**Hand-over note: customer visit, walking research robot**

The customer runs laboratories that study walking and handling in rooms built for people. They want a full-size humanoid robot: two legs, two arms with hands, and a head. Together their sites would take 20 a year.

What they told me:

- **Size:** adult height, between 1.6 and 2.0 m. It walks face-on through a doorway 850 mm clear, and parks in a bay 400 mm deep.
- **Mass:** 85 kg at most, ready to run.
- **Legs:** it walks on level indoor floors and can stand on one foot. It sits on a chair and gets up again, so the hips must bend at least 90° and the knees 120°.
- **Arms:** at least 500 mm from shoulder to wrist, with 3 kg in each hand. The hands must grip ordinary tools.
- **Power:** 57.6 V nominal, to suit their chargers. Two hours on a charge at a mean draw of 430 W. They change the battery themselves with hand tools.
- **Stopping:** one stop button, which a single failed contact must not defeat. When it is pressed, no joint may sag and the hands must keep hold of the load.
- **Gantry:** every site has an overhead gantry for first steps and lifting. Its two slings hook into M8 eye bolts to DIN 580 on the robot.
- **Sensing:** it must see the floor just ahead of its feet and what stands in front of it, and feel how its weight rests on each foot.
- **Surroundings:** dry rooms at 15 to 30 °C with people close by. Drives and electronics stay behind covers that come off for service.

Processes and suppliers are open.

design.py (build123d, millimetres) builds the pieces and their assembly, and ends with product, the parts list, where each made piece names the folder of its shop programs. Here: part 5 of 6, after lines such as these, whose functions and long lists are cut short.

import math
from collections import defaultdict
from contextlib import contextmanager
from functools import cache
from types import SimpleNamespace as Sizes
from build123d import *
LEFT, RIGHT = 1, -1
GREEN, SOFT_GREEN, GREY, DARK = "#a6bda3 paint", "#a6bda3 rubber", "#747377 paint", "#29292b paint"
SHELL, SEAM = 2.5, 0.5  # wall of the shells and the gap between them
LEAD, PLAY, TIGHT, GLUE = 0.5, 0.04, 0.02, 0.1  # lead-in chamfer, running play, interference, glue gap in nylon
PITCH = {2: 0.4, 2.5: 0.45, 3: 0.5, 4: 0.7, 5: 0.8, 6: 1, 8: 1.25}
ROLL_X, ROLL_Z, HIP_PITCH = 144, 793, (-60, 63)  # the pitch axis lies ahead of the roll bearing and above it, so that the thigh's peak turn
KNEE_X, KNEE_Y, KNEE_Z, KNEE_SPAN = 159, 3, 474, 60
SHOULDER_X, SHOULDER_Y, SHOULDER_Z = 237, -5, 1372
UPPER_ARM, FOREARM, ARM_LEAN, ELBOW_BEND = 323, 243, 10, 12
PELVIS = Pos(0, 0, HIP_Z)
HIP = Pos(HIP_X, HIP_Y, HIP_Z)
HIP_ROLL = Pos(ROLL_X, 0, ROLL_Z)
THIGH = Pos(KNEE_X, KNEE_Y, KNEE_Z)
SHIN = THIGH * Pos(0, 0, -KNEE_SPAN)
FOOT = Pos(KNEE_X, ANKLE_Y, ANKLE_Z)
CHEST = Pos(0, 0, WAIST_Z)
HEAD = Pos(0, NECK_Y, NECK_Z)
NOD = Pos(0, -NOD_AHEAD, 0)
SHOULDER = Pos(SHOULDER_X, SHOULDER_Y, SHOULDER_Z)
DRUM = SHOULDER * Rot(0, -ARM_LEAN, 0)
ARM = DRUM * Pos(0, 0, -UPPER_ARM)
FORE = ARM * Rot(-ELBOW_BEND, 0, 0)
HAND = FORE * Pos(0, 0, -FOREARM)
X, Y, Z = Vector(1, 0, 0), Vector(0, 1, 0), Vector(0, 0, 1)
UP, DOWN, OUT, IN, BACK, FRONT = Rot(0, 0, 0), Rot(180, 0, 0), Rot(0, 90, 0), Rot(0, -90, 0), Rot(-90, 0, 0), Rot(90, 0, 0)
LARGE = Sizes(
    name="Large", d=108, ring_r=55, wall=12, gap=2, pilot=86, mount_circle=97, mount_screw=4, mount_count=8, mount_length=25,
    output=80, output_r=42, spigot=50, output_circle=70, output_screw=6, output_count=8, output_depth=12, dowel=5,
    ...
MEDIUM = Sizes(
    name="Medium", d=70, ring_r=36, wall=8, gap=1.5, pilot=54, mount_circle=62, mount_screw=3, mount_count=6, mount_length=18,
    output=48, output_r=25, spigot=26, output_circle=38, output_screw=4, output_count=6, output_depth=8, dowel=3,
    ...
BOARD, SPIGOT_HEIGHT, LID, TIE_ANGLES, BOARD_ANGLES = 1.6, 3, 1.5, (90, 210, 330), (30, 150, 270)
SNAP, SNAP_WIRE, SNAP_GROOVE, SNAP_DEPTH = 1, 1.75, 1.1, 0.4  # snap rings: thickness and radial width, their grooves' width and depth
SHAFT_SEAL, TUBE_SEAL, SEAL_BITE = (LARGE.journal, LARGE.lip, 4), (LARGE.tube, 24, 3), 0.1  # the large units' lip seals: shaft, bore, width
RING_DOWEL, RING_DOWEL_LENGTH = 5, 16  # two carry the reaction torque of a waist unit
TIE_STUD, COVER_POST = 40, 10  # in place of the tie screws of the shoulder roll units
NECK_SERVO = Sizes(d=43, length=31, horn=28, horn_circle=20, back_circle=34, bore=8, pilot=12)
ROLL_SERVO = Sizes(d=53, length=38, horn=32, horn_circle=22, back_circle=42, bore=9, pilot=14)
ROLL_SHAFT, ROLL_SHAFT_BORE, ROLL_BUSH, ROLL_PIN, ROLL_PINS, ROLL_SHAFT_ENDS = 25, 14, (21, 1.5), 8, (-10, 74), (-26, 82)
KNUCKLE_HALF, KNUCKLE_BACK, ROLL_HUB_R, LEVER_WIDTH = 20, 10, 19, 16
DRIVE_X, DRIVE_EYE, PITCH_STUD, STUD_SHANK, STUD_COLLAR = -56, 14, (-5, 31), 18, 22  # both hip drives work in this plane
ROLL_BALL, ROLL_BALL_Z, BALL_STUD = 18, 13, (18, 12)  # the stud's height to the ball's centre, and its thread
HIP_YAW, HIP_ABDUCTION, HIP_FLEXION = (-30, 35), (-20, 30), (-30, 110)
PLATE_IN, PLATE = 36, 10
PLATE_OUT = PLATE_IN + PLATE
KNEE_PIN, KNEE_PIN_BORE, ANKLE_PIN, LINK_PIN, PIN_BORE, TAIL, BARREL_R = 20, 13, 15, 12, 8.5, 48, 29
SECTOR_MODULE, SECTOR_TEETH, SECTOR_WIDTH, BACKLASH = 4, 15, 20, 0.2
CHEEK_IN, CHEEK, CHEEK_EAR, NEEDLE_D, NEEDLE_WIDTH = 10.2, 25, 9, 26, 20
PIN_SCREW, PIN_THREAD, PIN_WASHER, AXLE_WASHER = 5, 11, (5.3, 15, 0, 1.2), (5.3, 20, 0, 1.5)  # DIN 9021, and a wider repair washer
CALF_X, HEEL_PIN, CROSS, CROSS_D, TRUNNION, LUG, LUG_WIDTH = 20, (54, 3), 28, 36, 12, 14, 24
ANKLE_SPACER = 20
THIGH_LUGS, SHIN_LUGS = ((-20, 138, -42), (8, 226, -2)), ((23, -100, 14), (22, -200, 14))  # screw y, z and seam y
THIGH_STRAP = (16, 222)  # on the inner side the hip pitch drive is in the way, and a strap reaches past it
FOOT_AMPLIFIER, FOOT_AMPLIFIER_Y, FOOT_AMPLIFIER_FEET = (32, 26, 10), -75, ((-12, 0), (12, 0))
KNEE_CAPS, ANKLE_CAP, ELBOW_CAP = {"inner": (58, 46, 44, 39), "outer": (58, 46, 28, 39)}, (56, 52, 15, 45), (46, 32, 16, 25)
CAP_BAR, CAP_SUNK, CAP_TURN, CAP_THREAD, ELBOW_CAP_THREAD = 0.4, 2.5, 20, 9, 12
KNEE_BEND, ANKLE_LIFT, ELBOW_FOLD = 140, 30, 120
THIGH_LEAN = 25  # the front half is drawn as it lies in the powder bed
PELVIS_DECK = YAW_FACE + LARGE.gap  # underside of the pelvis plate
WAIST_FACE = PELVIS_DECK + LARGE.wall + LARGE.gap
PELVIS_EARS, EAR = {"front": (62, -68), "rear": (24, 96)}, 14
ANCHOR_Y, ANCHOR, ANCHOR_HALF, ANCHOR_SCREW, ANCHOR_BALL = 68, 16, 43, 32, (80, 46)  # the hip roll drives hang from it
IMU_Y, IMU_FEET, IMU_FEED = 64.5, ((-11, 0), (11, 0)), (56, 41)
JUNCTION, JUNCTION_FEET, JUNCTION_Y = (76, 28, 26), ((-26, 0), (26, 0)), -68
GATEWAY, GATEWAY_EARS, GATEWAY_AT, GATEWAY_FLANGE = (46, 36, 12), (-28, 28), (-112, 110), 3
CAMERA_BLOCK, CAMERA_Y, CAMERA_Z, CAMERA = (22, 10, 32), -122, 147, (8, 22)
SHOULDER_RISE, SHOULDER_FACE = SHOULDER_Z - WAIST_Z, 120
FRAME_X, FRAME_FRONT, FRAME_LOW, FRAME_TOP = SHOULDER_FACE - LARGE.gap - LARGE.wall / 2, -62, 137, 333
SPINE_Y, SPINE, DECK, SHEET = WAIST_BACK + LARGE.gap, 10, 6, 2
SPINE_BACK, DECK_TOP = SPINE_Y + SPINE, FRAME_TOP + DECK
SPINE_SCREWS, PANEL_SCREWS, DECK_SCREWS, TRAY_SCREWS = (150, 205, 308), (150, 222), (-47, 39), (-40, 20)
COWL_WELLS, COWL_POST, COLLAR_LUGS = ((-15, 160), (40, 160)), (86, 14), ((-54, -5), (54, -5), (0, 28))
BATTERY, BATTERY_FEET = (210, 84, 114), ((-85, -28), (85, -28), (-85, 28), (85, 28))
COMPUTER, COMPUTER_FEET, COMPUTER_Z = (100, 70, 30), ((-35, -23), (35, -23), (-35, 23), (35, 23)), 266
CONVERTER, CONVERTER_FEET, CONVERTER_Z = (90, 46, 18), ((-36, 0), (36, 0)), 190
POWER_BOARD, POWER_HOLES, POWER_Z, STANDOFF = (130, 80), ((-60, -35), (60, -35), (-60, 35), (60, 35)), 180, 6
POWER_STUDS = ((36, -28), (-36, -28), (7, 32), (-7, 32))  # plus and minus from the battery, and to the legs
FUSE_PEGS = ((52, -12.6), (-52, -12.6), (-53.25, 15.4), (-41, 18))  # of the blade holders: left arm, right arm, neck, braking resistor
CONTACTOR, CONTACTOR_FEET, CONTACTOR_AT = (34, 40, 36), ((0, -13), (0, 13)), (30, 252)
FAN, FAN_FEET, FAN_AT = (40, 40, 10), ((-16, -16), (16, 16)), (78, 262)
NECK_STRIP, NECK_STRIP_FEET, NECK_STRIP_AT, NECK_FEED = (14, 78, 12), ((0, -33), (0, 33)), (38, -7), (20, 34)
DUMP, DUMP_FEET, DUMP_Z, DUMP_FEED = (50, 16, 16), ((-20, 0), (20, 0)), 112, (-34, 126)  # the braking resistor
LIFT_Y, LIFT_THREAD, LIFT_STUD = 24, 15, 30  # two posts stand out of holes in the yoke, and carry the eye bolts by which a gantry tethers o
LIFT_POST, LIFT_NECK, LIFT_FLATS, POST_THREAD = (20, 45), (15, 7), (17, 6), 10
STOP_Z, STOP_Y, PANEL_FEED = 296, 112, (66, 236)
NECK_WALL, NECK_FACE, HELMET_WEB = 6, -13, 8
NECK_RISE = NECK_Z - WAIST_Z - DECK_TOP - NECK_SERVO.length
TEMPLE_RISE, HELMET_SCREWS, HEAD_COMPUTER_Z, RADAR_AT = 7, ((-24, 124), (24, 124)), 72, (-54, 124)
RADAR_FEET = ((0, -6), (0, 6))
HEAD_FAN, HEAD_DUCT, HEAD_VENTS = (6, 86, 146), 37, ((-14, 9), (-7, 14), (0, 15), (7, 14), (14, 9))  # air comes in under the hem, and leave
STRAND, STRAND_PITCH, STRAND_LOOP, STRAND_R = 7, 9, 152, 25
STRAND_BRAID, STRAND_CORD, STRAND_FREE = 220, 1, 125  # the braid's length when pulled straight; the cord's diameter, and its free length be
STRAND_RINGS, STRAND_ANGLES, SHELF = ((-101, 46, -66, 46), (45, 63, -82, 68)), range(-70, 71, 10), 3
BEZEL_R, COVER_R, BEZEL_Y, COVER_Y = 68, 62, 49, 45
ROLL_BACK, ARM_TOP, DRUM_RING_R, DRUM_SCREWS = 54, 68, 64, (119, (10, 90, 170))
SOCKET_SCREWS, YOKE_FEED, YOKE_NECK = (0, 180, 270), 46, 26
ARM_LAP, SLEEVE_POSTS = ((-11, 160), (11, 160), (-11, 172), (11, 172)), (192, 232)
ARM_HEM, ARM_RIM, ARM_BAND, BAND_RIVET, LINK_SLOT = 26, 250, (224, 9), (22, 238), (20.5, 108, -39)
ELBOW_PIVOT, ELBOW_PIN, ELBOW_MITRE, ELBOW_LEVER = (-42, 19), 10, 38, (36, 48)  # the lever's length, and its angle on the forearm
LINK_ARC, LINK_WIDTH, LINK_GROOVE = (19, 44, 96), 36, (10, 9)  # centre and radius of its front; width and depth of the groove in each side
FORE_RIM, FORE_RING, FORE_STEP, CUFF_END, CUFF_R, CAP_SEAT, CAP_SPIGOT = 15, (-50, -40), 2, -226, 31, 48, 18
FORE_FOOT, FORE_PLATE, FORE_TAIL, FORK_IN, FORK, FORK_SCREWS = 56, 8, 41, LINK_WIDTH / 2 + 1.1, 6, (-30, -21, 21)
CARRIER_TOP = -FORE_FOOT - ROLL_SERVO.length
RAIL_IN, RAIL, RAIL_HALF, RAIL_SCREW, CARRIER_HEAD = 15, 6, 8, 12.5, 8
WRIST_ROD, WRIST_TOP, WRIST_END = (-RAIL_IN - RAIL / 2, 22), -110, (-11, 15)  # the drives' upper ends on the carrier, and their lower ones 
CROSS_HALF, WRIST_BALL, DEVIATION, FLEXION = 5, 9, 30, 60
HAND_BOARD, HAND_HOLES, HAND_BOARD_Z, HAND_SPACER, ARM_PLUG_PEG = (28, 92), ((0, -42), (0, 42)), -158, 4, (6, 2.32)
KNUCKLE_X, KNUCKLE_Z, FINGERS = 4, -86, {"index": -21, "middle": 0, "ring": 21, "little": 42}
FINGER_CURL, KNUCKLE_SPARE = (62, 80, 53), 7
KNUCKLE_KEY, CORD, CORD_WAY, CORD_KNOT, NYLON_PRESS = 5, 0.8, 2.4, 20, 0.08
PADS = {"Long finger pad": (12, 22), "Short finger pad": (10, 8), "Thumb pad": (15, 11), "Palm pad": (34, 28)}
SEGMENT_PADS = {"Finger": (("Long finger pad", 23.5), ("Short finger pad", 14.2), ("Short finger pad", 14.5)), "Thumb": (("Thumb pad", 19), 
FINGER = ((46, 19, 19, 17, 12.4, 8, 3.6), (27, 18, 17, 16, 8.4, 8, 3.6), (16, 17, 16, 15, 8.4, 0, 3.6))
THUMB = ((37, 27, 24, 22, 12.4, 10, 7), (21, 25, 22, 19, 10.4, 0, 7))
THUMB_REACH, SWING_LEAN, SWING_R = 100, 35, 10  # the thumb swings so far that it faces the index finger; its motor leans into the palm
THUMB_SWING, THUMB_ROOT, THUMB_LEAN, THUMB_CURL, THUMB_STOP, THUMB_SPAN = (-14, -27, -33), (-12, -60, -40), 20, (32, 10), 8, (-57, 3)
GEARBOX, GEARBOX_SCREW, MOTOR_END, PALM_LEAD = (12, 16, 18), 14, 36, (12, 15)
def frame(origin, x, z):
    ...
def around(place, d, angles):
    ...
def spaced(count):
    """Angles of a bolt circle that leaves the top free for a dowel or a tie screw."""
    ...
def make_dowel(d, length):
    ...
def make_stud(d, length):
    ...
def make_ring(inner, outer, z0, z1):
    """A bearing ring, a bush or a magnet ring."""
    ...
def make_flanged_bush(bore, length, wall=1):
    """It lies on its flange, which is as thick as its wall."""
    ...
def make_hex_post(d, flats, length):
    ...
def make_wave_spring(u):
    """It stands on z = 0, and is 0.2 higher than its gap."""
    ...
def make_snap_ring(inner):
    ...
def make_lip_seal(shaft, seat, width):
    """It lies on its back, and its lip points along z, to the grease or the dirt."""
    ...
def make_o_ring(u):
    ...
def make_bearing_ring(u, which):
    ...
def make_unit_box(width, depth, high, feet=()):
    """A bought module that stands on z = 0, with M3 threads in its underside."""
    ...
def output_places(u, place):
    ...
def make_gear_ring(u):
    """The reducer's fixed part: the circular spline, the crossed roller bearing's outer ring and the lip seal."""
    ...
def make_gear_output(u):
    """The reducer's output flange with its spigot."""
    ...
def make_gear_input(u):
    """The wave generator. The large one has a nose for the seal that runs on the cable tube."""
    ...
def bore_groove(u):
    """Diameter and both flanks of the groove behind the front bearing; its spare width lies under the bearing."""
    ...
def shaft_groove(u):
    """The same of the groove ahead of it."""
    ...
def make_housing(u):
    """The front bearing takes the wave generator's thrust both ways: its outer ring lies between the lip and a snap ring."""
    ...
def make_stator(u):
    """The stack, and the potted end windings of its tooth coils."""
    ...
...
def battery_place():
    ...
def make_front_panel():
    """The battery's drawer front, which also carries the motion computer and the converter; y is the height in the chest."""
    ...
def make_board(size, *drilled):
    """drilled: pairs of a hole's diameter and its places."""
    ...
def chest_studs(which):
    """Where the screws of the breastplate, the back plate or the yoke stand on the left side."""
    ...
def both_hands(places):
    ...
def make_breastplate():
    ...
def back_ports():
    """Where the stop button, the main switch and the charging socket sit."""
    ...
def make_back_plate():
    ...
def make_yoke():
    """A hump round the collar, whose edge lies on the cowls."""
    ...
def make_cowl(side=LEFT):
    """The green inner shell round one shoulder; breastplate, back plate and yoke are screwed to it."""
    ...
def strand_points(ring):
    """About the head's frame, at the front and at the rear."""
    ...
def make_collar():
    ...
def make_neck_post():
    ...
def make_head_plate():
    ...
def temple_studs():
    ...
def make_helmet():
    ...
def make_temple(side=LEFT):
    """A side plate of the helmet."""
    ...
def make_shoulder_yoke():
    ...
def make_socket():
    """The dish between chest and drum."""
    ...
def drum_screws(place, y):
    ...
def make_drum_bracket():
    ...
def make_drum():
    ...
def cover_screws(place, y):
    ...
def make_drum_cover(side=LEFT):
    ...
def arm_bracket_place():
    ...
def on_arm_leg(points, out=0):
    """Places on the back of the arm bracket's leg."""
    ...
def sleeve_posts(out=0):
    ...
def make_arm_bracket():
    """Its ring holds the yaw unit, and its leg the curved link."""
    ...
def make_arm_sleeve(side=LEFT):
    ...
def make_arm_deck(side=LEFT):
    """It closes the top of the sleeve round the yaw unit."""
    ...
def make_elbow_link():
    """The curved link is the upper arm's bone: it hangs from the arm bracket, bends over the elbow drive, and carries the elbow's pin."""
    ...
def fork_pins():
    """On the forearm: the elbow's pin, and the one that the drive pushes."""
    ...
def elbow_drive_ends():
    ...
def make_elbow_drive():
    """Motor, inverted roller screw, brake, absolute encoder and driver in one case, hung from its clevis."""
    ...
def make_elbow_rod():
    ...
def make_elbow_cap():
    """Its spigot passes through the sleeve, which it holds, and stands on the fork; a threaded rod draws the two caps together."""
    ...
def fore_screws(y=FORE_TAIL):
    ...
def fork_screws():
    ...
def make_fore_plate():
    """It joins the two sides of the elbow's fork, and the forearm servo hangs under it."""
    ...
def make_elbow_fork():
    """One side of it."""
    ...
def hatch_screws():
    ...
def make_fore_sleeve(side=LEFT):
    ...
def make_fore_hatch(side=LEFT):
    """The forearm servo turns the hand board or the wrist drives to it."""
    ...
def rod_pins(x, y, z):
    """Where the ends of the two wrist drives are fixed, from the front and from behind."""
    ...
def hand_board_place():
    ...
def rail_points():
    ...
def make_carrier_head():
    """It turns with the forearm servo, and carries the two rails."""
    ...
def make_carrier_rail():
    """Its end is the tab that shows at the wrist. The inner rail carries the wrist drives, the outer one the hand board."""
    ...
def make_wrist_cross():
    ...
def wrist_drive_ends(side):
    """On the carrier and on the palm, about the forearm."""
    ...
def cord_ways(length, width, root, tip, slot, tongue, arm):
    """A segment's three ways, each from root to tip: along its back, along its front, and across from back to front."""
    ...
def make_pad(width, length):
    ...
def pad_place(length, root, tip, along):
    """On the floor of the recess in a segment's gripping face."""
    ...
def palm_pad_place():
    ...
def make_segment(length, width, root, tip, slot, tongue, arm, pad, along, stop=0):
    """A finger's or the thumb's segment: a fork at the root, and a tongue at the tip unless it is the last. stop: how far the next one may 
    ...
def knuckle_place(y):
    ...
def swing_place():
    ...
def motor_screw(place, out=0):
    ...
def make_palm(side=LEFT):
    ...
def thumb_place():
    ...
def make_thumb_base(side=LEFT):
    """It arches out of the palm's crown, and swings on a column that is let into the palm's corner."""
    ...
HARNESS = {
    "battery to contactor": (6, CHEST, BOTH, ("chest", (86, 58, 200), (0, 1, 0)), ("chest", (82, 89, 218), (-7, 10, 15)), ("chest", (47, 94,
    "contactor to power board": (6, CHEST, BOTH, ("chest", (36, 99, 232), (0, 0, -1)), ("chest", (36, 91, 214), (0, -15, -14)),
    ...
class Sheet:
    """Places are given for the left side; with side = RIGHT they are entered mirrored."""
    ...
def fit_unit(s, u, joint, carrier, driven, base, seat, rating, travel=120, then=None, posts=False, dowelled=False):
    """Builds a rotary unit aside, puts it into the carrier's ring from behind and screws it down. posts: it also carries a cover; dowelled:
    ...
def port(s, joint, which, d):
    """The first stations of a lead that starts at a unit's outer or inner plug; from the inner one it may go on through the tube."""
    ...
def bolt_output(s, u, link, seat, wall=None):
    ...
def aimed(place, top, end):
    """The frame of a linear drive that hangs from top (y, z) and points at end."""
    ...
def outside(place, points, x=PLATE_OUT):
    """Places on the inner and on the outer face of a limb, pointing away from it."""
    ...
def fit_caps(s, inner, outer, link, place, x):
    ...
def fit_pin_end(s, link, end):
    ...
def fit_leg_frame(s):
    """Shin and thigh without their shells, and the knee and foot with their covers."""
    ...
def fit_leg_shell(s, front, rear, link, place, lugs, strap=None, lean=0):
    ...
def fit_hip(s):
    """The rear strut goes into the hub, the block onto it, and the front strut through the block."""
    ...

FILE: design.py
def fit_leg(s):
    fit_hip(s)
    with s.group("leg", THIGH, -Y, 200):
        fit_leg_frame(s)
    pitch = HIP_ROLL * Pos(0, *HIP_PITCH)
    s.put("Hip pin", "hip roll link", pitch * OUT, travel=70)
    s.screws("Set", 5, 10, "hip roll link", [HIP_ROLL * pitch_lock()])
    foot = aimed(THIGH * Pos(ROLL_X - KNEE_X + DRIVE_X, 0, 0), *pitch_drive_ends())
    stud = HIP_ROLL * Pos(DRIVE_X, *PITCH_STUD)
    s.drive("hip pitch", s.bought([("Hip pitch drive", "hip pitch drive"), ("Hip pitch drive rod", "hip pitch rod")], foot, -X, DRIVE_EYE + 4, Y * 120), 100, 178, 420)
    for link, place in (("thigh", foot), ("hip roll link", stud)):
        fit_pin_end(s, link, place * IN * Pos(0, 0, DRIVE_EYE / 2 + 0.2))
    s.joint("hip yaw", "pelvis", "hip yaw link", HIP, Z, HIP_YAW)
    s.joint("hip roll", "hip yaw link", "hip roll link", HIP_ROLL, -Y, HIP_ABDUCTION)
    s.joint("hip pitch", "hip roll link", "thigh", pitch, -X, HIP_FLEXION)
    s.joint("hip pitch drive eye", "thigh", "hip pitch drive", foot, X)
    s.joint("hip pitch stroke", "hip pitch drive", "hip pitch rod", foot, -Z, kind="slide")
    s.loop("hip pitch rod", "hip roll link", stud)


def fit_leg_shells(s):
    fit_leg_shell(s, s.sided("thigh front"), s.sided("thigh rear"), "thigh", THIGH, THIGH_LUGS, THIGH_STRAP, THIGH_LEAN)
    s.screws("Button", 4, 10, "thigh", [THIGH * web_screw(3)], travel=70)
    fit_leg_shell(s, "Shin front", "Shin rear", "shin", SHIN, SHIN_LUGS)
    for link, place in (("thigh", THIGH), ("shin", SHIN)):
        fit_caps(s, "Inner knee cap", "Outer knee cap", link, place, PLATE_OUT)
    fit_caps(s, "Ankle cap", "Ankle cap", "ankle cross", FOOT, PLATE_OUT + 0.2)


def fit_pelvis(s):
    u, plate = LARGE, PELVIS * Pos(0, 0, PELVIS_DECK)
    deck = s.put("Pelvis plate", "pelvis", plate)
    s.put("Large grommet", "pelvis", plate * Pos(0, JUNCTION_Y) * DOWN, press=deck)
    s.put("Inertial unit", "pelvis", plate * Pos(0, IMU_Y) * DOWN)
    s.screws("Button", 3, 18, "pelvis", [plate * Pos(x, IMU_Y, u.wall) for x, _ in IMU_FEET])
    s.put("Junction block", "pelvis", plate * Pos(0, JUNCTION_Y, u.wall))
    s.screws("Button", 3, 18, "pelvis", [plate * Pos(x, JUNCTION_Y) * DOWN for x, _ in JUNCTION_FEET])
    s.put("Medium grommet", "pelvis", plate * Pos(*IMU_FEED, u.wall), press=deck)
    s.put("Roll anchor", "pelvis", plate * Pos(0, ANCHOR_Y + ANCHOR / 2, u.wall))
    s.screws("Cap", 8, 25, "pelvis", anchor_screws(plate))
    yaw = PELVIS * Pos(0, 0, WAIST_FACE)
    fit_unit(s, u, "waist yaw", "pelvis", "waist", yaw * Rot(0, 0, 45), yaw, (86, 157, 177), dowelled=True)
    for s.side in (LEFT, RIGHT):
        fit_leg(s)
    s.side = LEFT
    s.put("Waist bracket", "waist", yaw)
    s.screws("Cap", u.output_screw, 20, "waist", output_places(u, yaw * Pos(0, 0, u.wall)))
    roll = CHEST * Pos(0, SPINE_Y, 0) * BACK
    fit_unit(s, u, "waist roll", "waist", "chest", roll * Rot(0, 0, 225), roll, (86, 157, 177), dowelled=True)
    s.put("Belly rear", "waist", CHEST, Y, 200)
    s.screws("Cap", 4, 12, "waist", belly_screws(CHEST, 6))
    s.put("Belly front", "waist", CHEST, -Y, 200)
    fit_studs(s, 2.9, 9.5, "waist", CHEST, belly_studs())
    for half, way in (("front", -Y), ("rear", Y)):
        with s.group(f"pelvis {half}", PELVIS, way, 260):
            shell = s.put(f"Pelvis {half}", "pelvis", PELVIS)
            s.put(f"Waist band {half}", "pelvis", PELVIS, glue=shell)
            if half == "front":
                with s.group("pelvis camera", PELVIS, -Y):
                    hood = s.put("Camera hood", "pelvis", camera := PELVIS * Pos(0, CAMERA_Y, CAMERA_Z), glue=shell)
                    s.put("Floor camera", "pelvis", camera, Y, glue=hood)
                s.put("Gateway", "pelvis", PELVIS * Pos(0, *GATEWAY_AT) * BACK)
                s.screws("Tapping", 2.9, 9.5, "pelvis", gateway_screws(PELVIS, GATEWAY_FLANGE))
        s.screws("Button", 4, 20, "pelvis", [plate * Pos(x, y, -EAR) * DOWN for x, y in mirrored([PELVIS_EARS[half]])], travel=150)
    for s.side in (LEFT, RIGHT):
        fit_leg_shells(s)
    s.side = LEFT
    s.joint("waist yaw", "pelvis", "waist", yaw, Z, (-45, 45))
    s.joint("waist roll", "waist", "chest", CHEST, Y, (-15, 15))
    return roll


def fit_servo(s, kind, size, joint, carrier, driven, place, rating):
    """A servo goes onto its carrier from its output's side, and is screwed on from behind."""
    s.drive(joint, s.bought([(f"{kind} servo", carrier), (f"{kind} servo horn", driven)], place), *rating)
    return [p * DOWN for p in around(place * Pos(0, 0, -size.length), size.back_circle, spaced(4))]


def lifted(places, by):
    return [place * Pos(0, 0, by) for place in places]


def fit_chest(s):
    in_chest = lambda places: [CHEST * place for place in places]
    spine = s.put("Spine", "chest", CHEST)
    s.put("Medium grommet", "chest", *in_chest(on_spine([(0, 0)], *DUMP_FEED)), press=spine)
    for s.side in (LEFT, RIGHT):
        (place,) = in_chest(on_spine([(0, 0)], *CONTACTOR_AT))
        s.put("Contactor", "chest", place)
        s.screws("Cap", 3, 16, "chest", [place * Pos(x, y, -SPINE) * DOWN for x, y in CONTACTOR_FEET])
        (place,) = in_chest(on_spine([(0, 0)], *FAN_AT))
        s.put("Fan", "chest", place)
        s.screws("Cap", 3, 18, "chest", [place * Pos(x, y, FAN[2]) for x, y in FAN_FEET])
        with s.group("shoulder plate", CHEST, -Y):
            s.put(s.sided("shoulder plate"), "chest", CHEST * Pos(FRAME_X, 0, 0))
            fit_unit(s, LARGE, "shoulder pitch", "chest", "shoulder", yoke_place() * Rot(0, 0, 180), yoke_place(), (60, 75, 177))
        s.screws("Cap", 6, 20, "chest", in_chest(on_spine([(FRAME_X, -z) for z in SPINE_SCREWS])))
    s.side = LEFT
    posts = in_chest(on_spine(POWER_HOLES, 0, POWER_Z))
    for place in posts:
        s.put("Spacer", "chest", place)
    s.put("Power board", "chest", CHEST * Pos(0, SPINE_BACK + STANDOFF, POWER_Z) * BACK)
    s.screws("Cap", 3, 16, "chest", lifted(posts, STANDOFF + BOARD))
    s.put("Battery tray", "chest", CHEST * Pos(0, 0, FRAME_LOW - SHEET), -Z)
    s.screws("Button", 4, 10, "chest", [CHEST * Pos(x, y, FRAME_LOW - SHEET) * DOWN for x, y in frame_points(TRAY_SCREWS)])
    s.put("Braking resistor", "chest", CHEST * Pos(0, SPINE_Y, DUMP_Z) * FRONT)
    s.screws("Cap", 3, 16, "chest", in_chest(on_spine(DUMP_FEET, 0, DUMP_Z)))
    with s.group("neck deck", CHEST):
        deck = s.put("Neck deck", "chest", CHEST * Pos(0, 0, FRAME_TOP))
        for x, y in mirrored([NECK_FEED]):
            s.put("Large grommet", "chest", CHEST * Pos(x, y, DECK_TOP), press=deck)
        for x, y in mirrored([NECK_STRIP_AT]):
            s.put("Neck socket strip", "chest", strip := CHEST * Pos(x, y, DECK_TOP))
            s.screws("Button", 3, 12, "chest", [strip * Pos(u, v, -DECK) * DOWN for u, v in NECK_STRIP_FEET])
        yaw = HEAD * Pos(0, 0, -NECK_RISE) * Rot(0, 0, -90)
        s.screws("Cap", 3, 12, "chest", lifted(fit_servo(s, "Neck", NECK_SERVO, "neck yaw", "chest", "neck", yaw, (1.7, 4.8, 240)), DECK))
    s.screws("Cap", 4, 14, "chest", [CHEST * Pos(x, y, DECK_TOP) for x, y in frame_points(DECK_SCREWS)])
    return yaw


def fit_battery(s):
    with s.group("chest drawer", CHEST, -Y, 200):
        front = s.put("Front panel", "chest", CHEST * Pos(0, FRAME_FRONT, 0) * FRONT)
        for place in on_panel(mirrored([PANEL_FEED])):
            s.put("Large grommet", "chest", CHEST * place, press=front)
        for piece, points, z in (("Computer", COMPUTER_FEET, COMPUTER_Z), ("Converter", CONVERTER_FEET, CONVERTER_Z)):
            s.put(piece, "chest", place := CHEST * on_panel([(0, 0)], z)[0])
            s.screws("Button", 3, 8, "chest", [place * Pos(x, y, -SHEET) * DOWN for x, y in points])
        posts = [CHEST * battery_place() * Pos(x, y, -STANDOFF) for x, y in BATTERY_FEET]
        for place in posts:
            s.put("Spacer", "chest", place)
        s.put("Battery", "chest", CHEST * battery_place())
        s.screws("Cap", 3, 14, "chest", [place * DOWN for place in lifted(posts, -SHEET)])
    s.screws("Button", 4, 10, "chest", [CHEST * place for place in on_panel(frame_points(PANEL_SCREWS))])


def fit_studs(s, d, length, link, place, studs):
    for stud in studs:
        s.screws("Tapping", d, length, link, [place * stud * Pos(0, 0, -0.5)])

def fit_chest_shells(s):
    for s.side in (LEFT, RIGHT):
        s.put(s.sided("cowl"), "chest", CHEST, X, 200)
        s.screws("Cap", 4, 12, "chest", [CHEST * place for place in across(FRAME_X + LARGE.wall / 2 + 3, COWL_WELLS)])
        s.screws("Cap", 4, 8, "chest", [CHEST * Pos(*COWL_POST, DECK_TOP + 3)])
        s.put("Lifting stud", "chest", CHEST * Pos(FRAME_X, LIFT_Y, FRAME_TOP - LIFT_THREAD + LIFT_STUD), travel=LIFT_STUD + 3)
        s.put("Lifting post", "chest", CHEST * Pos(FRAME_X, LIFT_Y, DECK_TOP), travel=LIFT_POST[1])
    s.side = LEFT
    s.put("Yoke", "chest", CHEST)
    fit_studs(s, 4.8, 16, "chest", CHEST, both_hands(chest_studs("yoke")))
    for x, y in frame_points([LIFT_Y]):
        s.put("Eye bolt", "chest", CHEST * Pos(x, y, DECK_TOP + LIFT_POST[1]))
    s.put("Collar", "chest", CHEST, travel=160)
    s.screws("Cap", 4, 10, "chest", [CHEST * Pos(x, y, DECK_TOP + 4) for x, y in COLLAR_LUGS], travel=130)
    with s.group("chest back", CHEST, Y, 200):
        s.put("Back plate", "chest", CHEST)
        for piece, place in zip(("Stop button", "Main switch", "Charging socket"), back_ports()):
            s.put(piece, "chest", CHEST * place)
            s.put("Panel nut", "chest", CHEST * place * Pos(0, 0, -3) * DOWN)
    fit_studs(s, 4.8, 16, "chest", CHEST, both_hands(chest_studs("back")))
    fit_battery(s)
    s.put("Breastplate", "chest", CHEST, -Y, 200)
    fit_studs(s, 4.8, 16, "chest", CHEST, both_hands(chest_studs("breast")))


def fit_head(s, yaw):
    size, pitch, x = NECK_SERVO, HEAD * NOD * Pos(NECK_FACE, 0, 0) * IN, NECK_FACE - NECK_WALL
    post = s.put("Neck post", "neck", yaw)
    s.screws("Cap", 3, 12, "neck", around(yaw * Pos(0, 0, NECK_WALL), size.horn_circle, spaced(4)))
    s.put("Neck grommet", "neck", yaw * Pos(0, 0, NECK_WALL), travel=20, press=post)
    s.screws("Cap", 3, 12, "neck", lifted(fit_servo(s, "Neck", size, "neck pitch", "neck", "head", pitch, (1.7, 4.8, 240)), NECK_WALL))
    with s.group("head frame", HEAD, -X):
        s.put("Head plate", "head", HEAD)
        s.put("Computer", "head", place := HEAD * frame((NECK_FACE, 0, HEAD_COMPUTER_Z), Y, X))
        s.screws("Cap", 3, 12, "head", [place * Pos(u, v, -NECK_WALL) * DOWN for u, v in COMPUTER_FEET])
        s.put("Radar", "head", place := HEAD * frame((NECK_FACE, *RADAR_AT), Y, X))
        s.screws("Cap", 3, 12, "head", [place * Pos(u, v, -NECK_WALL) * DOWN for u, v in RADAR_FEET])
    s.screws("Cap", 3, 12, "head", around(pitch * Pos(0, 0, NECK_WALL), size.horn_circle, spaced(4)))
    with s.group("head shell", HEAD, travel=220):
        s.put("Helmet", "head", HEAD)
        s.put("Fan", "head", fan := HEAD * Pos(HEAD_FAN) * FRONT, travel=40, then=-Y * 200)
        s.screws("Tapping", 2.9, 16, "head", [fan * Pos(u, v, FAN[2]) for u, v in FAN_FEET])
    s.screws("Cap", 4, 14, "head", [HEAD * Pos(x - HELMET_WEB, y, z) * IN for y, z in HELMET_SCREWS])
    for s.side in (LEFT, RIGHT):
        s.put(s.sided("temple"), "head", HEAD, X)
        fit_studs(s, 4.2, 16, "head", HEAD, temple_studs())
    s.side = LEFT
    strand = f"black elastic cord of {STRAND_CORD} mm, {STRAND_FREE} long, in a hollow fabric braid {STRAND_BRAID} long"
    for low, high in zip(*map(strand_points, STRAND_RINGS)):
        s.cable(STRAND, ("chest", HEAD, low - Z * SHELF, Z), ("neck", HEAD, (low + high) / 2, high - low), ("head", HEAD, high, Z), finish=strand)
    s.joint("neck yaw", "chest", "neck", yaw, Z, (-70, 70))
    s.joint("neck pitch", "neck", "head", HEAD * NOD, X, (-35, 41))


def fit_digit(s, name, kind, segments, curls, holder, knuckle, span):
    """A gearmotor turns the first segment. Each further one is closed by a cord that is anchored two links back, is wound onto the back of
    the joint before and crosses to the front; an elastic cord along the back opens them. The cords are pre-stretched and end in crimped ferrules.
    One screw frees motor and digit together, and key and pins are then pressed out on the bench."""
    first = knuckle * Rot(curls[0], 0, 0)
    s.drive(f"{name} 1", s.bought([("Finger motor", holder), ("Finger motor hub", f"{name} 1", first)], knuckle, -Z, 50), 0.5, 1, 90, brake=False)  # the worm locks itself
    s.screws("Cap", 2, 6, holder, [motor_screw(knuckle, 2)])
    s.joint(f"{name} 1", holder, f"{name} 1", first, X, span)
    place, made, elastic, closers = knuckle, [], [], []
    nose = (holder, knuckle, (0, -(GEARBOX[1] + CORD) / 2 - 0.1, CORD_KNOT), -Z), (holder, knuckle, (0, -(GEARBOX[1] + CORD) / 2 - 0.2, 0), -Z)
    with s.group(f"{name} digit", first, -Z, 30):
        for k, (sizes, curl) in enumerate(zip(segments, curls), 1):
            place, link, (length, *_, tongue, arm) = place * Rot(curl, 0, 0), f"{name} {k}", sizes
            back, front, cross = ([(link, place, at, end - start) for at in (start, end)] for start, end in cord_ways(*sizes))
            made.append(s.put(f"{kind} segment {k}", link, place, -Z, 30))
            pad, along = SEGMENT_PADS[kind][k - 1]
            s.put(pad, link, place * pad_place(length, *sizes[2:4], along), Z, 4, glue=made[-1])
            hub = [(link, place * Rot(-curl / 2, 0, 0), (0, -arm - 0.3, 0), -Z)] * (k > 1)
            if k > 1:
                s.put("Dowel 2x16", link, place * Pos(-8, 0, 0) * OUT, Z, 20, press=made[-1])
                s.joint(link, f"{name} {k - 1}", link, place, X)
                s.couple(link, f"{name} 1", ratio=round(curl / curls[0] if kind == "Finger" else (curl + THUMB_STOP - 1) / -span[0], 2), cable=True)
                closers[-1] += front
            if tongue:
                closers.append([*(elastic or nose), *hub, *cross])
            elastic += hub + back
            place = place * Pos(0, 0, -length)
    s.put("Knuckle shaft", f"{name} 1", first, X, 20, press=made[0])
    for stations in closers:
        s.cable(CORD, *stations, finish="white braided cord")
    s.cable(CORD, *elastic, finish="black elastic cord")


def fit_hand(s, cross):
    swing = HAND * swing_place()
    with s.group("palm", HAND, -Z):
        palm = s.put(s.sided("palm"), "hand", HAND)
        s.put("Palm pad", "hand", HAND * palm_pad_place(), glue=palm)
        s.drive("thumb swing", s.bought([("Finger motor", "hand"), ("Finger motor hub", "thumb base")], swing, -Z, 50), 0.5, 1, 90, brake=False)
        s.screws("Cap", 2, 6, "hand", [motor_screw(swing, 2)])
    s.put("Dowel 4x32", "wrist cross", HAND * Pos(0, -16, 0) * BACK, press=cross)
    for place in rod_pins(WRIST_END[0], CROSS_HALF + 1, 0):
        s.put("Dowel 3x20", "hand", HAND * place, travel=50, press=palm)
    with s.group("thumb", HAND, -Y, 40):
        base = s.put(s.sided("thumb base"), "thumb base", HAND)
        fit_digit(s, "thumb", "Thumb", THUMB, THUMB_CURL, "thumb base", HAND * thumb_place(), THUMB_SPAN)
    s.put("Knuckle shaft", "thumb base", swing, X, 60, press=base)
    s.joint("thumb swing", "hand", "thumb base", swing, X, (0, THUMB_REACH))
    for name, y in FINGERS.items():
        fit_digit(s, name, "Finger", FINGER, FINGER_CURL, "hand", HAND * knuckle_place(y), (-FINGER_CURL[0], KNUCKLE_SPARE))


def yoke_place():
    return Pos(SHOULDER_FACE, SHOULDER_Y, SHOULDER_Z) * OUT


def fit_forearm(s):
    size, plate = ROLL_SERVO, s.put("Forearm plate", "forearm", FORE)
    s.put("Large grommet", "forearm", FORE * Pos(0, 0, FORE_PLATE - FORE_FOOT), travel=20, press=plate)
    roll = FORE * Pos(0, 0, CARRIER_TOP) * DOWN
    s.screws("Cap", 3, 14, "forearm", lifted(fit_servo(s, "Forearm", size, "forearm roll", "forearm", "carrier", roll, (3, 7, 720)), FORE_PLATE))
    head = s.put("Carrier head", "carrier", FORE, -Z)
    s.screws("Cap", 3, 14, "carrier", around(roll * Pos(0, 0, CARRIER_HEAD), size.horn_circle, spaced(4)))
    s.put("Carrier grommet", "carrier", roll * Pos(0, 0, CARRIER_HEAD), travel=20, press=head)
    for way, places, (bush,) in zip((-1, 1), outside(FORE, rail_points(), RAIL_IN + RAIL), outside(HAND, [(0, 0)], RAIL_IN)):
        rail = s.put("Carrier rail", "carrier", FORE * Pos(way * (RAIL_IN + RAIL / 2), 0, 0), X * way)
        s.screws("Button", 4, 12, "carrier", places)
        s.put("Wrist bush", "carrier", bush, press=rail)
    board = FORE * hand_board_place()
    for x, y in HAND_HOLES:
        s.put("Hand board spacer", "carrier", board * Pos(x, y, -HAND_SPACER))
    s.put("Hand board", "carrier", board)
    s.screws("Cap", 2, 10, "carrier", [board * Pos(x, y, BOARD) for x, y in HAND_HOLES])
    cross = s.put("Wrist cross", "wrist cross", HAND, -Z)
    for turn in (OUT, IN):
        s.put("Dowel 5x12", "wrist cross", HAND * turn * Pos(0, 0, RAIL_IN + RAIL - 12), press=cross)
    for name, side, joint, partner in (("front wrist", -1, "wrist flexion", "wrist deviation"), ("rear wrist", 1, "wrist deviation", "wrist flexion")):
        high, low = wrist_drive_ends(side)
        top, end = (FORE * Pos(at) * Rot(0, 0, 90 * side) for at in (high, low))
        drive = FORE * frame(high, (high - low).cross(X) * side, high - low)
        case, bar, *_ = s.bought([("Wrist drive", f"{name} drive", drive), ("Wrist drive rod", f"{name} rod", drive), ("Wrist drive ball", "carrier", top * OUT),
                                  ("Wrist drive ball", "hand", end * OUT)], top, X)
        s.screws("Cap", 3, 16, "carrier", [top * Pos(WRIST_BALL / 2, 0, 0) * OUT])
        s.joint(f"{name} eye", "carrier", f"{name} drive", drive, X, kind="ball")
        s.joint(f"{name} stroke", f"{name} drive", f"{name} rod", drive, -Z, kind="slide")
        s.loop(f"{name} rod", "hand", end, type="ball")
        s.drive(joint, (case, bar), 2.7, 4.8, 240, brake=False, partner=partner)  # 125 N at 0.05 m/s on a lever of 11
    return cross


def fit_elbow(s):
    """The forearm's frame, the curved link and the drive between them are pinned together on the bench."""
    pivot, lever = (FORE * Pos(0, *at) for at in fork_pins())
    with s.group("forearm frame", FORE):
        cross = fit_forearm(s)
    forks = []
    for way, places in zip((-1, 1), outside(FORE, fork_screws(), FORK_IN + FORK)):
        forks.append(s.put("Elbow fork", "forearm", FORE * Pos(way * (FORK_IN + FORK / 2), 0, 0), X * way))
        s.screws("Button", 4, 14, "forearm", places)
    top = aimed(ARM, *elbow_drive_ends())
    with s.group("elbow link", ARM):
        link = s.put("Elbow link", "upper arm", ARM)
        for (place,) in outside(ARM, [ELBOW_PIVOT], LINK_WIDTH / 2):
            s.put("Elbow bush", "upper arm", place * DOWN, -Z, 20, press=link)
        s.drive("elbow", s.bought([("Elbow drive", "elbow drive"), ("Elbow drive rod", "elbow rod")], top, -Z, 30, Y * 80), 18, 28, 329)  # on a lever of 17 to 36
        s.put("Dowel 8x28", "upper arm", top * OUT * Pos(0, 0, -14), travel=40, press=link)
    for piece, place in (("Dowel 10x50", pivot), ("Dowel 8x50", lever)):
        s.put(piece, "forearm", place * OUT * Pos(0, 0, -25), travel=60, press=forks)
    s.joint("elbow", "upper arm", "forearm", pivot, -X, (-ELBOW_BEND, ELBOW_FOLD - ELBOW_BEND))
    s.joint("elbow drive eye", "upper arm", "elbow drive", top, X)
    s.joint("elbow stroke", "elbow drive", "elbow rod", top, -Z, kind="slide")
    s.loop("elbow rod", "forearm", lever)
    return cross


def fit_arm(s):
    u, m = LARGE, MEDIUM
    yoke, foot, top = yoke_place(), DRUM * Pos(0, 0, -ARM_TOP), ARM * arm_bracket_place()
    roll_seat = yoke * Pos(0, ROLL_BACK, SHOULDER_X - SHOULDER_FACE) * BACK
    with s.group("shoulder yoke", yoke):
        holder = s.put("Shoulder yoke", "shoulder", yoke)
        s.put("Large grommet", "shoulder", yoke * Pos(0, ROLL_BACK + u.wall, YOKE_FEED) * BACK, press=holder)
    bolt_output(s, u, "shoulder", yoke)
    s.put("Socket", "shoulder", yoke * Pos(0, 0, u.wall), Z, 45, -Y * 120)
    s.screws("Button", 3, 10, "shoulder", around(yoke * Pos(0, 0, u.wall + SHELL), u.output_circle, SOCKET_SCREWS))
    with s.group("arm", SHOULDER, -Y, 5, X * 150):
        s.put("Arm bracket", "upper arm", top)
        fit_unit(s, m, "arm yaw", "upper arm", "drum", top * Pos(0, 0, -m.gap) * DOWN * Rot(0, 0, 120), foot, (18, 28, 329), travel=150)
        sleeve = s.put(s.sided("arm sleeve"), "upper arm", ARM, -Z, 300)
        s.screws("Cap", 3, 12, "upper arm", [ARM * place for place in sleeve_posts(3)], travel=30)
        s.put(s.sided("arm deck"), "upper arm", ARM * Pos(0, 0, ARM_RIM), glue=sleeve)
        with s.group("elbow", ARM, -Z.rotate(Axis.X, -3), 200):
            cross = fit_elbow(s)
        s.screws("Button", 5, 20, "upper arm", [ARM * place for place in on_arm_leg(ARM_LAP)], travel=40)
        s.put(s.sided("forearm sleeve"), "forearm", FORE, -Z, 280)
        s.screws("Cap", 3, 10, "forearm", [FORE * place for place in fore_screws(FORE_TAIL + 3)])
        s.put(s.sided("forearm hatch"), "forearm", FORE, Y)
        fit_studs(s, 2.9, 9.5, "forearm", FORE, hatch_screws())
        inner, outer = (FORE * Rot(-CAP_TURN, 0, 0) * turn * Pos(0, 0, CAP_SEAT) * Rot(0, 0, 90) for turn in (IN, OUT))
        with s.group("elbow cap", inner):
            s.put("Elbow cap", "forearm", inner)
            s.put("Elbow cap rod", "forearm", FORE * Pos(35, 0, 0) * OUT)
        s.put("Elbow cap", "forearm", outer)
        fit_hand(s, cross)
        s.put("Drum bracket", "drum", foot)
        bolt_output(s, m, "drum", foot, u.wall)
        s.put("Drum", "drum", DRUM, -Y)
        s.screws("Cap", 3, 12, "drum", drum_screws(DRUM, ROLL_BACK - u.gap - u.wall - 3))
        fit_unit(s, u, "shoulder roll", "drum", "shoulder", DRUM * Pos(0, ROLL_BACK, 0) * BACK * Rot(0, 0, -90), roll_seat, (60, 75, 177), posts=True)
        s.put(s.sided("drum cover"), "drum", DRUM, -Y)
        s.screws("Button", 4, 8, "drum", cover_screws(DRUM, COVER_Y + 3))
    bolt_output(s, u, "shoulder", roll_seat)
    s.joint("shoulder pitch", "chest", "shoulder", SHOULDER, -X, (-50, 170))
    s.joint("shoulder roll", "shoulder", "drum", SHOULDER, -Y, (-5 - ARM_LEAN, 110 - ARM_LEAN))
    s.joint("arm yaw", "drum", "upper arm", ARM, Z, (-90, 90))
    s.joint("forearm roll", "forearm", "carrier", HAND, Z, (-90, 90))
    # Both ranges together take 33 of the drives' 36 of stroke; the controller shares them out, so that the rails stay in the notches of the palm.
    s.joint("wrist deviation", "carrier", "wrist cross", HAND, X, (-DEVIATION, DEVIATION))
    s.joint("wrist flexion", "wrist cross", "hand", HAND, Y, (-FLEXION, FLEXION))
    s.tools.append({"on": s.sided("palm-1"), "at": s.point(HAND, (-20, 10, -70)), "payload_kg": 3})


def fit_robot():
    s = Sheet()
    roll = fit_pelvis(s)
    with s.group("chest frame", CHEST, Y, 6, Z * 250):
        yaw = fit_chest(s)
    bolt_output(s, LARGE, "chest", roll, SPINE)
    fit_chest_shells(s)
    for s.side in (LEFT, RIGHT):
        fit_arm(s)
    s.side = LEFT
    fit_head(s, yaw)
    for d, place, sides, *stations in HARNESS.values():
        for s.side in sides:
            first, last = (port(s, *end, d) if len(end) == 2 else [] for end in (stations[0], stations[-1]))
            between = [(link, place, *station) for link, *station in stations if len(station) == 2]
            s.cable(d, *first, *between, *((link, where, at, -way) for link, where, at, way in last[::-1]), finish=SOFT_GREEN if place is HAND else "black rubber")
    return s


def work():
    both = lambda angles: {f"{side} {joint}": angle for side in ("left", "right") for joint, angle in angles.items()}
    fingers = lambda angle: {f"{name} 1": angle for name in FINGERS}

    def stride(up, down):
        return {f"{up} hip pitch": 80, f"{up} hip roll": 6, f"{up} hip yaw": 10, f"{up} knee": 48, f"{up} ankle pitch": -18, f"{up} ankle roll": -6,
                f"{up} shoulder pitch": -20, f"{up} elbow": 10, f"{down} shoulder pitch": 30, f"{down} elbow": 40, **both({"shoulder roll": 10})}

    reach = both({"shoulder pitch": 60, "shoulder roll": 10, "arm yaw": -10, "elbow": 20, "forearm roll": 30, "wrist flexion": -25, "thumb 1": -50, **fingers(-58)})
    grip = both({"shoulder pitch": 45, "elbow": 60, "forearm roll": 0, "wrist flexion": 10, "wrist deviation": 8, "thumb 1": -25, "thumb swing": 90, **fingers(-32)})
    turn = {"waist yaw": 35, "waist roll": 8, "neck yaw": 45, "neck pitch": -10}
    release = both({"thumb 1": -40, "thumb swing": 0, **fingers(-50)})
    rest = dict.fromkeys({**stride("left", "right"), **stride("right", "left"), **reach, **grip, **turn}, 0)
    return [{**rest, **stride("left", "right")}, {**rest, **stride("right", "left")}, {**rest, **reach, "neck pitch": 20}, grip, turn, release, rest]


def made(material, finish, **more):
    return {"material": material, "finish": finish, **more}


def bought(what, **more):
    return {"bought": what, **more}


def threads(places, d, depth):
    return [{"male": False, "d": d, "pitch": PITCH[d], "from": list(p.position), "to": list((p * Pos(0, 0, -depth)).position)} for p in places]


def feet(points, z=0):
    return threads([Pos(x, y, z) * DOWN for x, y in points], 3, 7)


AL6061, AL7075, STEEL, CASE_STEEL, NYLON = "aluminium 6061-T6", "aluminium 7075-T6", "alloy steel 42CrMo4", "case-hardening steel 16MnCr5", "PA12"
BLACK, CHARCOAL, SLATE, PEWTER = (f"{colour} anodised aluminium" for colour in ("#1f1f21", "#38383b", "#55555a", "#6a696d"))
OILED = "blackened steel"

if __name__ == "__main__":
    sheet = fit_robot()

    def copies(name, piece):
        return [place * piece for place in sheet.places[name]]

    assembly = Compound(children=[
        *copies("Large housing", make_housing(LARGE)),  # Large housing
        *copies("Large shield", make_shield(LARGE)),  # Large shield
        *copies("Large lid", make_lid(LARGE)),  # Large lid
        *copies("Large cable tube", make_cable_tube(LARGE)),  # Large cable tube
        *copies("Large rotor shaft", make_rotor_shaft(LARGE)),  # Large rotor shaft
        *copies("Large driver board", make_driver_board(LARGE)),  # Large driver board
        *copies("Large stator", make_stator(LARGE)),  # Large stator
        *copies("Large rotor", make_rotor(LARGE)),  # Large rotor
        *copies("Large gear ring", make_gear_ring(LARGE)),  # Large gear ring
        *copies("Large gear output", make_gear_output(LARGE)),  # Large gear output
        *copies("Large gear input", make_gear_input(LARGE)),  # Large gear input
        *copies("Large brake", make_brake(LARGE)),  # Large brake
        *copies("Large brake disc", make_brake_disc(LARGE)),  # Large brake disc
        *copies("Large rotor encoder ring", make_rotor_encoder(LARGE)),  # Large rotor encoder ring
        *copies("Large output encoder ring", make_output_encoder(LARGE)),  # Large output encoder ring
        *copies("Large O-ring", make_o_ring(LARGE)),  # Large O-ring
        *copies("Large wave spring", make_wave_spring(LARGE)),  # Large wave spring
        *copies("Large bore snap ring", make_snap_ring(bore_groove(LARGE)[0] - 2 * SNAP_WIRE)),  # Large bore snap ring
        *copies("Large shaft snap ring", make_snap_ring(shaft_groove(LARGE)[0])),  # Large shaft snap ring
        *copies("Shaft seal", make_lip_seal(*SHAFT_SEAL)),  # Shaft seal
        *copies("Tube seal", make_lip_seal(*TUBE_SEAL)),  # Tube seal
        *copies("Large grommet", make_grommet(LARGE.cable_bore)),  # Large grommet
        *copies("Large bus socket", make_bus_socket(LARGE)),  # Large bus socket
        *copies("Large bus plug", make_bus_plug(LARGE)),  # Large bus plug
        *copies("Tie stud", make_stud(LARGE.tie_screw, TIE_STUD)),  # Tie stud
        *copies("Cover post", make_hex_post(LARGE.tie_screw, 7, COVER_POST)),  # Cover post
        *copies("Ring dowel", make_dowel(RING_DOWEL, RING_DOWEL_LENGTH)),  # Ring dowel
        *copies("Bearing 6805 inner ring", make_bearing_ring(LARGE, "inner")),  # Bearing 6805 inner ring
        *copies("Bearing 6805 outer ring", make_bearing_ring(LARGE, "outer")),  # Bearing 6805 outer ring
        *copies("Medium housing", make_housing(MEDIUM)),  # Medium housing
        *copies("Medium shield", make_shield(MEDIUM)),  # Medium shield
        *copies("Medium lid", make_lid(MEDIUM)),  # Medium lid
        *copies("Medium cable tube", make_cable_tube(MEDIUM)),  # Medium cable tube
        *copies("Medium rotor shaft", make_rotor_shaft(MEDIUM)),  # Medium rotor shaft
        *copies("Medium driver board", make_driver_board(MEDIUM)),  # Medium driver board
        *copies("Medium stator", make_stator(MEDIUM)),  # Medium stator
        *copies("Medium rotor", make_rotor(MEDIUM)),  # Medium rotor
        *copies("Medium gear ring", make_gear_ring(MEDIUM)),  # Medium gear ring
        *copies("Medium gear output", make_gear_output(MEDIUM)),  # Medium gear output
        *copies("Medium gear input", make_gear_input(MEDIUM)),  # Medium gear input
        *copies("Medium brake", make_brake(MEDIUM)),  # Medium brake
        *copies("Medium brake disc", make_brake_disc(MEDIUM)),  # Medium brake disc
        *copies("Medium rotor encoder ring", make_rotor_encoder(MEDIUM)),  # Medium rotor encoder ring
        *copies("Medium output encoder ring", make_output_encoder(MEDIUM)),  # Medium output encoder ring
        *copies("Medium O-ring", make_o_ring(MEDIUM)),  # Medium O-ring
        *copies("Medium wave spring", make_wave_spring(MEDIUM)),  # Medium wave spring
        *copies("Medium bore snap ring", make_snap_ring(bore_groove(MEDIUM)[0] - 2 * SNAP_WIRE)),  # Medium bore snap ring
        *copies("Medium shaft snap ring", make_snap_ring(shaft_groove(MEDIUM)[0])),  # Medium shaft snap ring
        *copies("Medium grommet", make_grommet(MEDIUM.cable_bore)),  # Medium grommet
        *copies("Medium bus socket", make_bus_socket(MEDIUM)),  # Medium bus socket
        *copies("Medium bus plug", make_bus_plug(MEDIUM)),  # Medium bus plug
        *copies("Bearing 6803 inner ring", make_bearing_ring(MEDIUM, "inner")),  # Bearing 6803 inner ring
        *copies("Bearing 6803 outer ring", make_bearing_ring(MEDIUM, "outer")),  # Bearing 6803 outer ring
        *copies("Pelvis plate", make_pelvis_plate()),  # Pelvis plate
        *copies("Roll anchor", make_roll_anchor()),  # Roll anchor
        *copies("Left hip hub", make_hip_hub(LEFT)),  # Left hip hub
        *copies("Right hip hub", make_hip_hub(RIGHT)),  # Right hip hub
        *copies("Front hip strut", make_hip_strut("front")),  # Front hip strut
        *copies("Rear hip strut", make_hip_strut("rear")),  # Rear hip strut
        *copies("Left roll block", make_roll_block(LEFT)),  # Left roll block
        *copies("Right roll block", make_roll_block(RIGHT)),  # Right roll block
        *copies("Hip roll bush", make_flanged_bush(ROLL_SHAFT, *ROLL_BUSH)),  # Hip roll bush
        *copies("Roll shaft", make_roll_shaft()),  # Roll shaft
        *copies("Hip knuckle", make_hip_knuckle()),  # Hip knuckle
        *copies("Roll lever", make_roll_lever()),  # Roll lever
        *copies("Knuckle stud", make_knuckle_stud()),  # Knuckle stud
        *copies("Thigh axle", make_thigh_axle()),  # Thigh axle
        *copies("Hip pin", make_pivot_pin(ANKLE_PIN - PLAY, 2 * (KNUCKLE_HALF + PLATE + 1))),  # Hip pin
        *copies("Hip roll drive", make_roll_drive()),  # Hip roll drive
        *copies("Hip roll drive rod", make_roll_rod()),  # Hip roll drive rod
        *copies("Hip roll drive ball", make_eye_ball(ROLL_BALL, 11, ANCHOR, 8.1)),  # Hip roll drive ball
        *copies("Hip roll drive stud", make_ball_stud()),  # Hip roll drive stud
        *copies("Hip pitch drive", make_pitch_drive()),  # Hip pitch drive
        *copies("Hip pitch drive rod", make_pitch_rod()),  # Hip pitch drive rod
        *copies("Thigh head", make_thigh_head()),  # Thigh head
        *copies("Inner thigh plate", make_thigh_plate("inner")),  # Inner thigh plate
        *copies("Outer thigh plate", make_thigh_plate("outer")),  # Outer thigh plate
        *copies("Shin plate", make_shin_plate()),  # Shin plate
        *copies("Leg web", make_leg_web()),  # Leg web
        *copies("Toe lug", make_toe_lug()),  # Toe lug
        *copies("Heel lug", make_heel_lug()),  # Heel lug
        *copies("Foot plate", make_foot_plate()),  # Foot plate
        *copies("Sole plate", make_sole_plate()),  # Sole plate
        *copies("Thigh sector", make_knee_sector(0)),  # Thigh sector
        *copies("Shin sector", make_knee_sector(0.5)),  # Shin sector
        *copies("Left knee cheek", make_knee_cheek(LEFT)),  # Left knee cheek
        *copies("Right knee cheek", make_knee_cheek(RIGHT)),  # Right knee cheek
        *copies("Knee pin", make_pivot_pin(KNEE_PIN, 2 * PLATE_OUT - 0.4, KNEE_PIN_BORE)),  # Knee pin
        *copies("Drive pin", make_drive_pin()),  # Drive pin
        *copies("Ankle pin", make_pivot_pin(ANKLE_PIN - PLAY, 2 * PLATE_OUT + 0.4)),  # Ankle pin
        *copies("Inner knee cap", make_pivot_cap(*KNEE_CAPS["inner"])),  # Inner knee cap
        *copies("Outer knee cap", make_pivot_cap(*KNEE_CAPS["outer"])),  # Outer knee cap
        *copies("Ankle cap", make_pivot_cap(*ANKLE_CAP)),  # Ankle cap

        *copies("Ankle cross", make_ankle_cross()),  # Ankle cross
        *copies("Calf spacer", make_ring(LINK_PIN + 0.1, 16, 0, PLATE_IN - 2 * CALF_X + SECTOR_WIDTH / 2)),  # Calf spacer
        *copies("Knee drive spacer", make_ring(LINK_PIN + 0.1, 16, 0, 12)),  # Knee drive spacer
        *copies("Sector spacer", make_ring(LINK_PIN + 0.1, 16, 0, PLATE_IN - SECTOR_WIDTH / 2)),  # Sector spacer
        *copies("Ankle spacer", make_ring(ANKLE_PIN + 0.1, 20, 0, ANKLE_SPACER)),  # Ankle spacer
        *copies("Pin washer", make_ring(*PIN_WASHER)),  # Pin washer
        *copies("Axle washer", make_ring(*AXLE_WASHER)),  # Axle washer
        *copies("Cap rod", make_stud(6, 108)),  # Cap rod
        *copies("Needle bearing", make_ring(KNEE_PIN + 0.03, NEEDLE_D, 0, NEEDLE_WIDTH)),  # Needle bearing
        *copies("Pitch bush", make_flanged_bush(ANKLE_PIN, 9)),  # Pitch bush
        *copies("Roll bush", make_flanged_bush(TRUNNION, 12)),  # Roll bush
        *copies("Knee drive", make_knee_drive()),  # Knee drive
        *copies("Knee drive rod", make_knee_rod()),  # Knee drive rod
        *copies("Calf drive", make_calf_drive()),  # Calf drive
        *copies("Calf drive rod", make_calf_rod()),  # Calf drive rod
        *copies("Calf drive top ball", make_eye_ball(22, 15, 2 * CALF_X - SECTOR_WIDTH, LINK_PIN + PLAY)),  # Calf drive top ball
        *copies("Calf drive heel ball", make_eye_ball(18, 11, 2 * CALF_X - LUG_WIDTH, 8.1)),  # Calf drive heel ball
        *copies("Load cell", make_load_cell()),  # Load cell
        *copies("Load cell amplifier", make_unit_box(*FOOT_AMPLIFIER, FOOT_AMPLIFIER_FEET)),  # Load cell amplifier
        *copies("Sole", make_sole()),  # Sole
        *copies("Foot upper", make_foot_upper()),  # Foot upper
        *copies("Toe cap", make_toe_cap()),  # Toe cap
        *copies("Heel cap", make_heel_cap()),  # Heel cap
        *copies("Kneecap", make_kneecap()),  # Kneecap
        *copies("Knee guard", make_knee_guard()),  # Knee guard
        *copies("Left thigh front", make_thigh_shell("front", LEFT)),  # Left thigh front
        *copies("Right thigh front", make_thigh_shell("front", RIGHT)),  # Right thigh front
        *copies("Shin front", make_shin_shell("front")),  # Shin front
        *copies("Left thigh rear", make_thigh_shell("rear", LEFT)),  # Left thigh rear
        *copies("Right thigh rear", make_thigh_shell("rear", RIGHT)),  # Right thigh rear
        *copies("Shin rear", make_shin_shell("rear")),  # Shin rear
        *copies("Waist bracket", make_waist_bracket()),  # Waist bracket
        *copies("Spine", make_spine()),  # Spine
        *copies("Neck deck", make_neck_deck()),  # Neck deck
        *copies("Lifting post", make_lifting_post()),  # Lifting post
        *copies("Lifting stud", make_stud(8, LIFT_STUD)),  # Lifting stud
        *copies("Eye bolt", make_eye_bolt()),  # Eye bolt
        *copies("Battery tray", make_battery_tray()),  # Battery tray
        *copies("Front panel", make_front_panel()),  # Front panel
        *copies("Neck post", make_neck_post()),  # Neck post
        *copies("Head plate", make_head_plate()),  # Head plate
        *copies("Shoulder yoke", make_shoulder_yoke()),  # Shoulder yoke
        *copies("Drum bracket", make_drum_bracket()),  # Drum bracket
        *copies("Arm bracket", make_arm_bracket()),  # Arm bracket
        *copies("Elbow fork", make_elbow_fork()),  # Elbow fork
        *copies("Forearm plate", make_fore_plate()),  # Forearm plate
        *copies("Elbow bush", make_flanged_bush(ELBOW_PIN, 12)),  # Elbow bush
        *copies("Elbow drive", make_elbow_drive()),  # Elbow drive
        *copies("Elbow drive rod", make_elbow_rod()),  # Elbow drive rod
        *copies("Elbow cap rod", make_stud(6, 70)),  # Elbow cap rod
        *copies("Wrist cross", make_wrist_cross()),  # Wrist cross
        *copies("Left shoulder plate", make_shoulder_plate(LEFT)),  # Left shoulder plate
        *copies("Right shoulder plate", make_shoulder_plate(RIGHT)),  # Right shoulder plate
        *copies("Carrier head", make_carrier_head()),  # Carrier head
        *copies("Carrier rail", make_carrier_rail()),  # Carrier rail
        *copies("Wrist bush", make_ring(5 + PLAY, 7, 0, 5)),  # Wrist bush
        *copies("Hand board spacer", make_ring(2.2, 4, 0, HAND_SPACER)),  # Hand board spacer
        *copies("Neck grommet", make_grommet(NECK_SERVO.pilot)),  # Neck grommet
        *copies("Carrier grommet", make_grommet(ROLL_SERVO.pilot)),  # Carrier grommet
        *copies("Elbow cap", make_elbow_cap()),  # Elbow cap
        *copies("Pelvis front", make_pelvis_shell("front")),  # Pelvis front
        *copies("Waist band front", make_waist_band("front")),  # Waist band front
        *copies("Belly front", make_belly("front")),  # Belly front
        *copies("Pelvis rear", make_pelvis_shell("rear")),  # Pelvis rear
        *copies("Waist band rear", make_waist_band("rear")),  # Waist band rear
        *copies("Belly rear", make_belly("rear")),  # Belly rear
        *copies("Breastplate", make_breastplate()),  # Breastplate
        *copies("Back plate", make_back_plate()),  # Back plate
        *copies("Yoke", make_yoke()),  # Yoke
        *copies("Collar", make_collar()),  # Collar
        *copies("Helmet", make_helmet()),  # Helmet
        *copies("Socket", make_socket()),  # Socket
        *copies("Drum", make_drum()),  # Drum
        *copies("Elbow link", make_elbow_link()),  # Elbow link
        *copies("Left cowl", make_cowl(LEFT)),  # Left cowl
        *copies("Right cowl", make_cowl(RIGHT)),  # Right cowl
        *copies("Left temple", make_temple(LEFT)),  # Left temple
        *copies("Right temple", make_temple(RIGHT)),  # Right temple
        *copies("Left drum cover", make_drum_cover(LEFT)),  # Left drum cover
        *copies("Right drum cover", make_drum_cover(RIGHT)),  # Right drum cover
        *copies("Left arm sleeve", make_arm_sleeve(LEFT)),  # Left arm sleeve
        *copies("Right arm sleeve", make_arm_sleeve(RIGHT)),  # Right arm sleeve
        *copies("Left forearm sleeve", make_fore_sleeve(LEFT)),  # Left forearm sleeve
        *copies("Right forearm sleeve", make_fore_sleeve(RIGHT)),  # Right forearm sleeve
        *copies("Left forearm hatch", make_fore_hatch(LEFT)),  # Left forearm hatch
        *copies("Right forearm hatch", make_fore_hatch(RIGHT)),  # Right forearm hatch
        *copies("Left palm", make_palm(LEFT)),  # Left palm
        *copies("Right palm", make_palm(RIGHT)),  # Right palm
        *copies("Left thumb base", make_thumb_base(LEFT)),  # Left thumb base
        *copies("Right thumb base", make_thumb_base(RIGHT)),  # Right thumb base
        *copies("Left arm deck", make_arm_deck(LEFT)),  # Left arm deck
        *copies("Right arm deck", make_arm_deck(RIGHT)),  # Right arm deck
        *copies("Finger segment 1", make_segment(*FINGER[0], *SEGMENT_PADS["Finger"][0])),  # Finger segment 1
        *copies("Finger segment 2", make_segment(*FINGER[1], *SEGMENT_PADS["Finger"][1])),  # Finger segment 2
        *copies("Finger segment 3", make_segment(*FINGER[2], *SEGMENT_PADS["Finger"][2])),  # Finger segment 3
        *copies("Thumb segment 1", make_segment(*THUMB[0], *SEGMENT_PADS["Thumb"][0], stop=THUMB_STOP)),  # Thumb segment 1
        *copies("Thumb segment 2", make_segment(*THUMB[1], *SEGMENT_PADS["Thumb"][1])),  # Thumb segment 2
        *copies("Long finger pad", make_pad(*PADS["Long finger pad"])),  # Long finger pad
        *copies("Short finger pad", make_pad(*PADS["Short finger pad"])),  # Short finger pad
        *copies("Thumb pad", make_pad(*PADS["Thumb pad"])),  # Thumb pad
        *copies("Palm pad", make_pad(*PADS["Palm pad"])),  # Palm pad
        *copies("Power board", make_board(POWER_BOARD, (3.2, POWER_HOLES), (4.3, POWER_STUDS), (2.4, FUSE_PEGS))),  # Power board
        *copies("Hand board", make_board(HAND_BOARD, (2.4, HAND_HOLES), (3, [ARM_PLUG_PEG]))),  # Hand board
        *copies("Neck servo", make_servo_case(NECK_SERVO)),  # Neck servo
        *copies("Neck servo horn", make_servo_horn(NECK_SERVO)),  # Neck servo horn
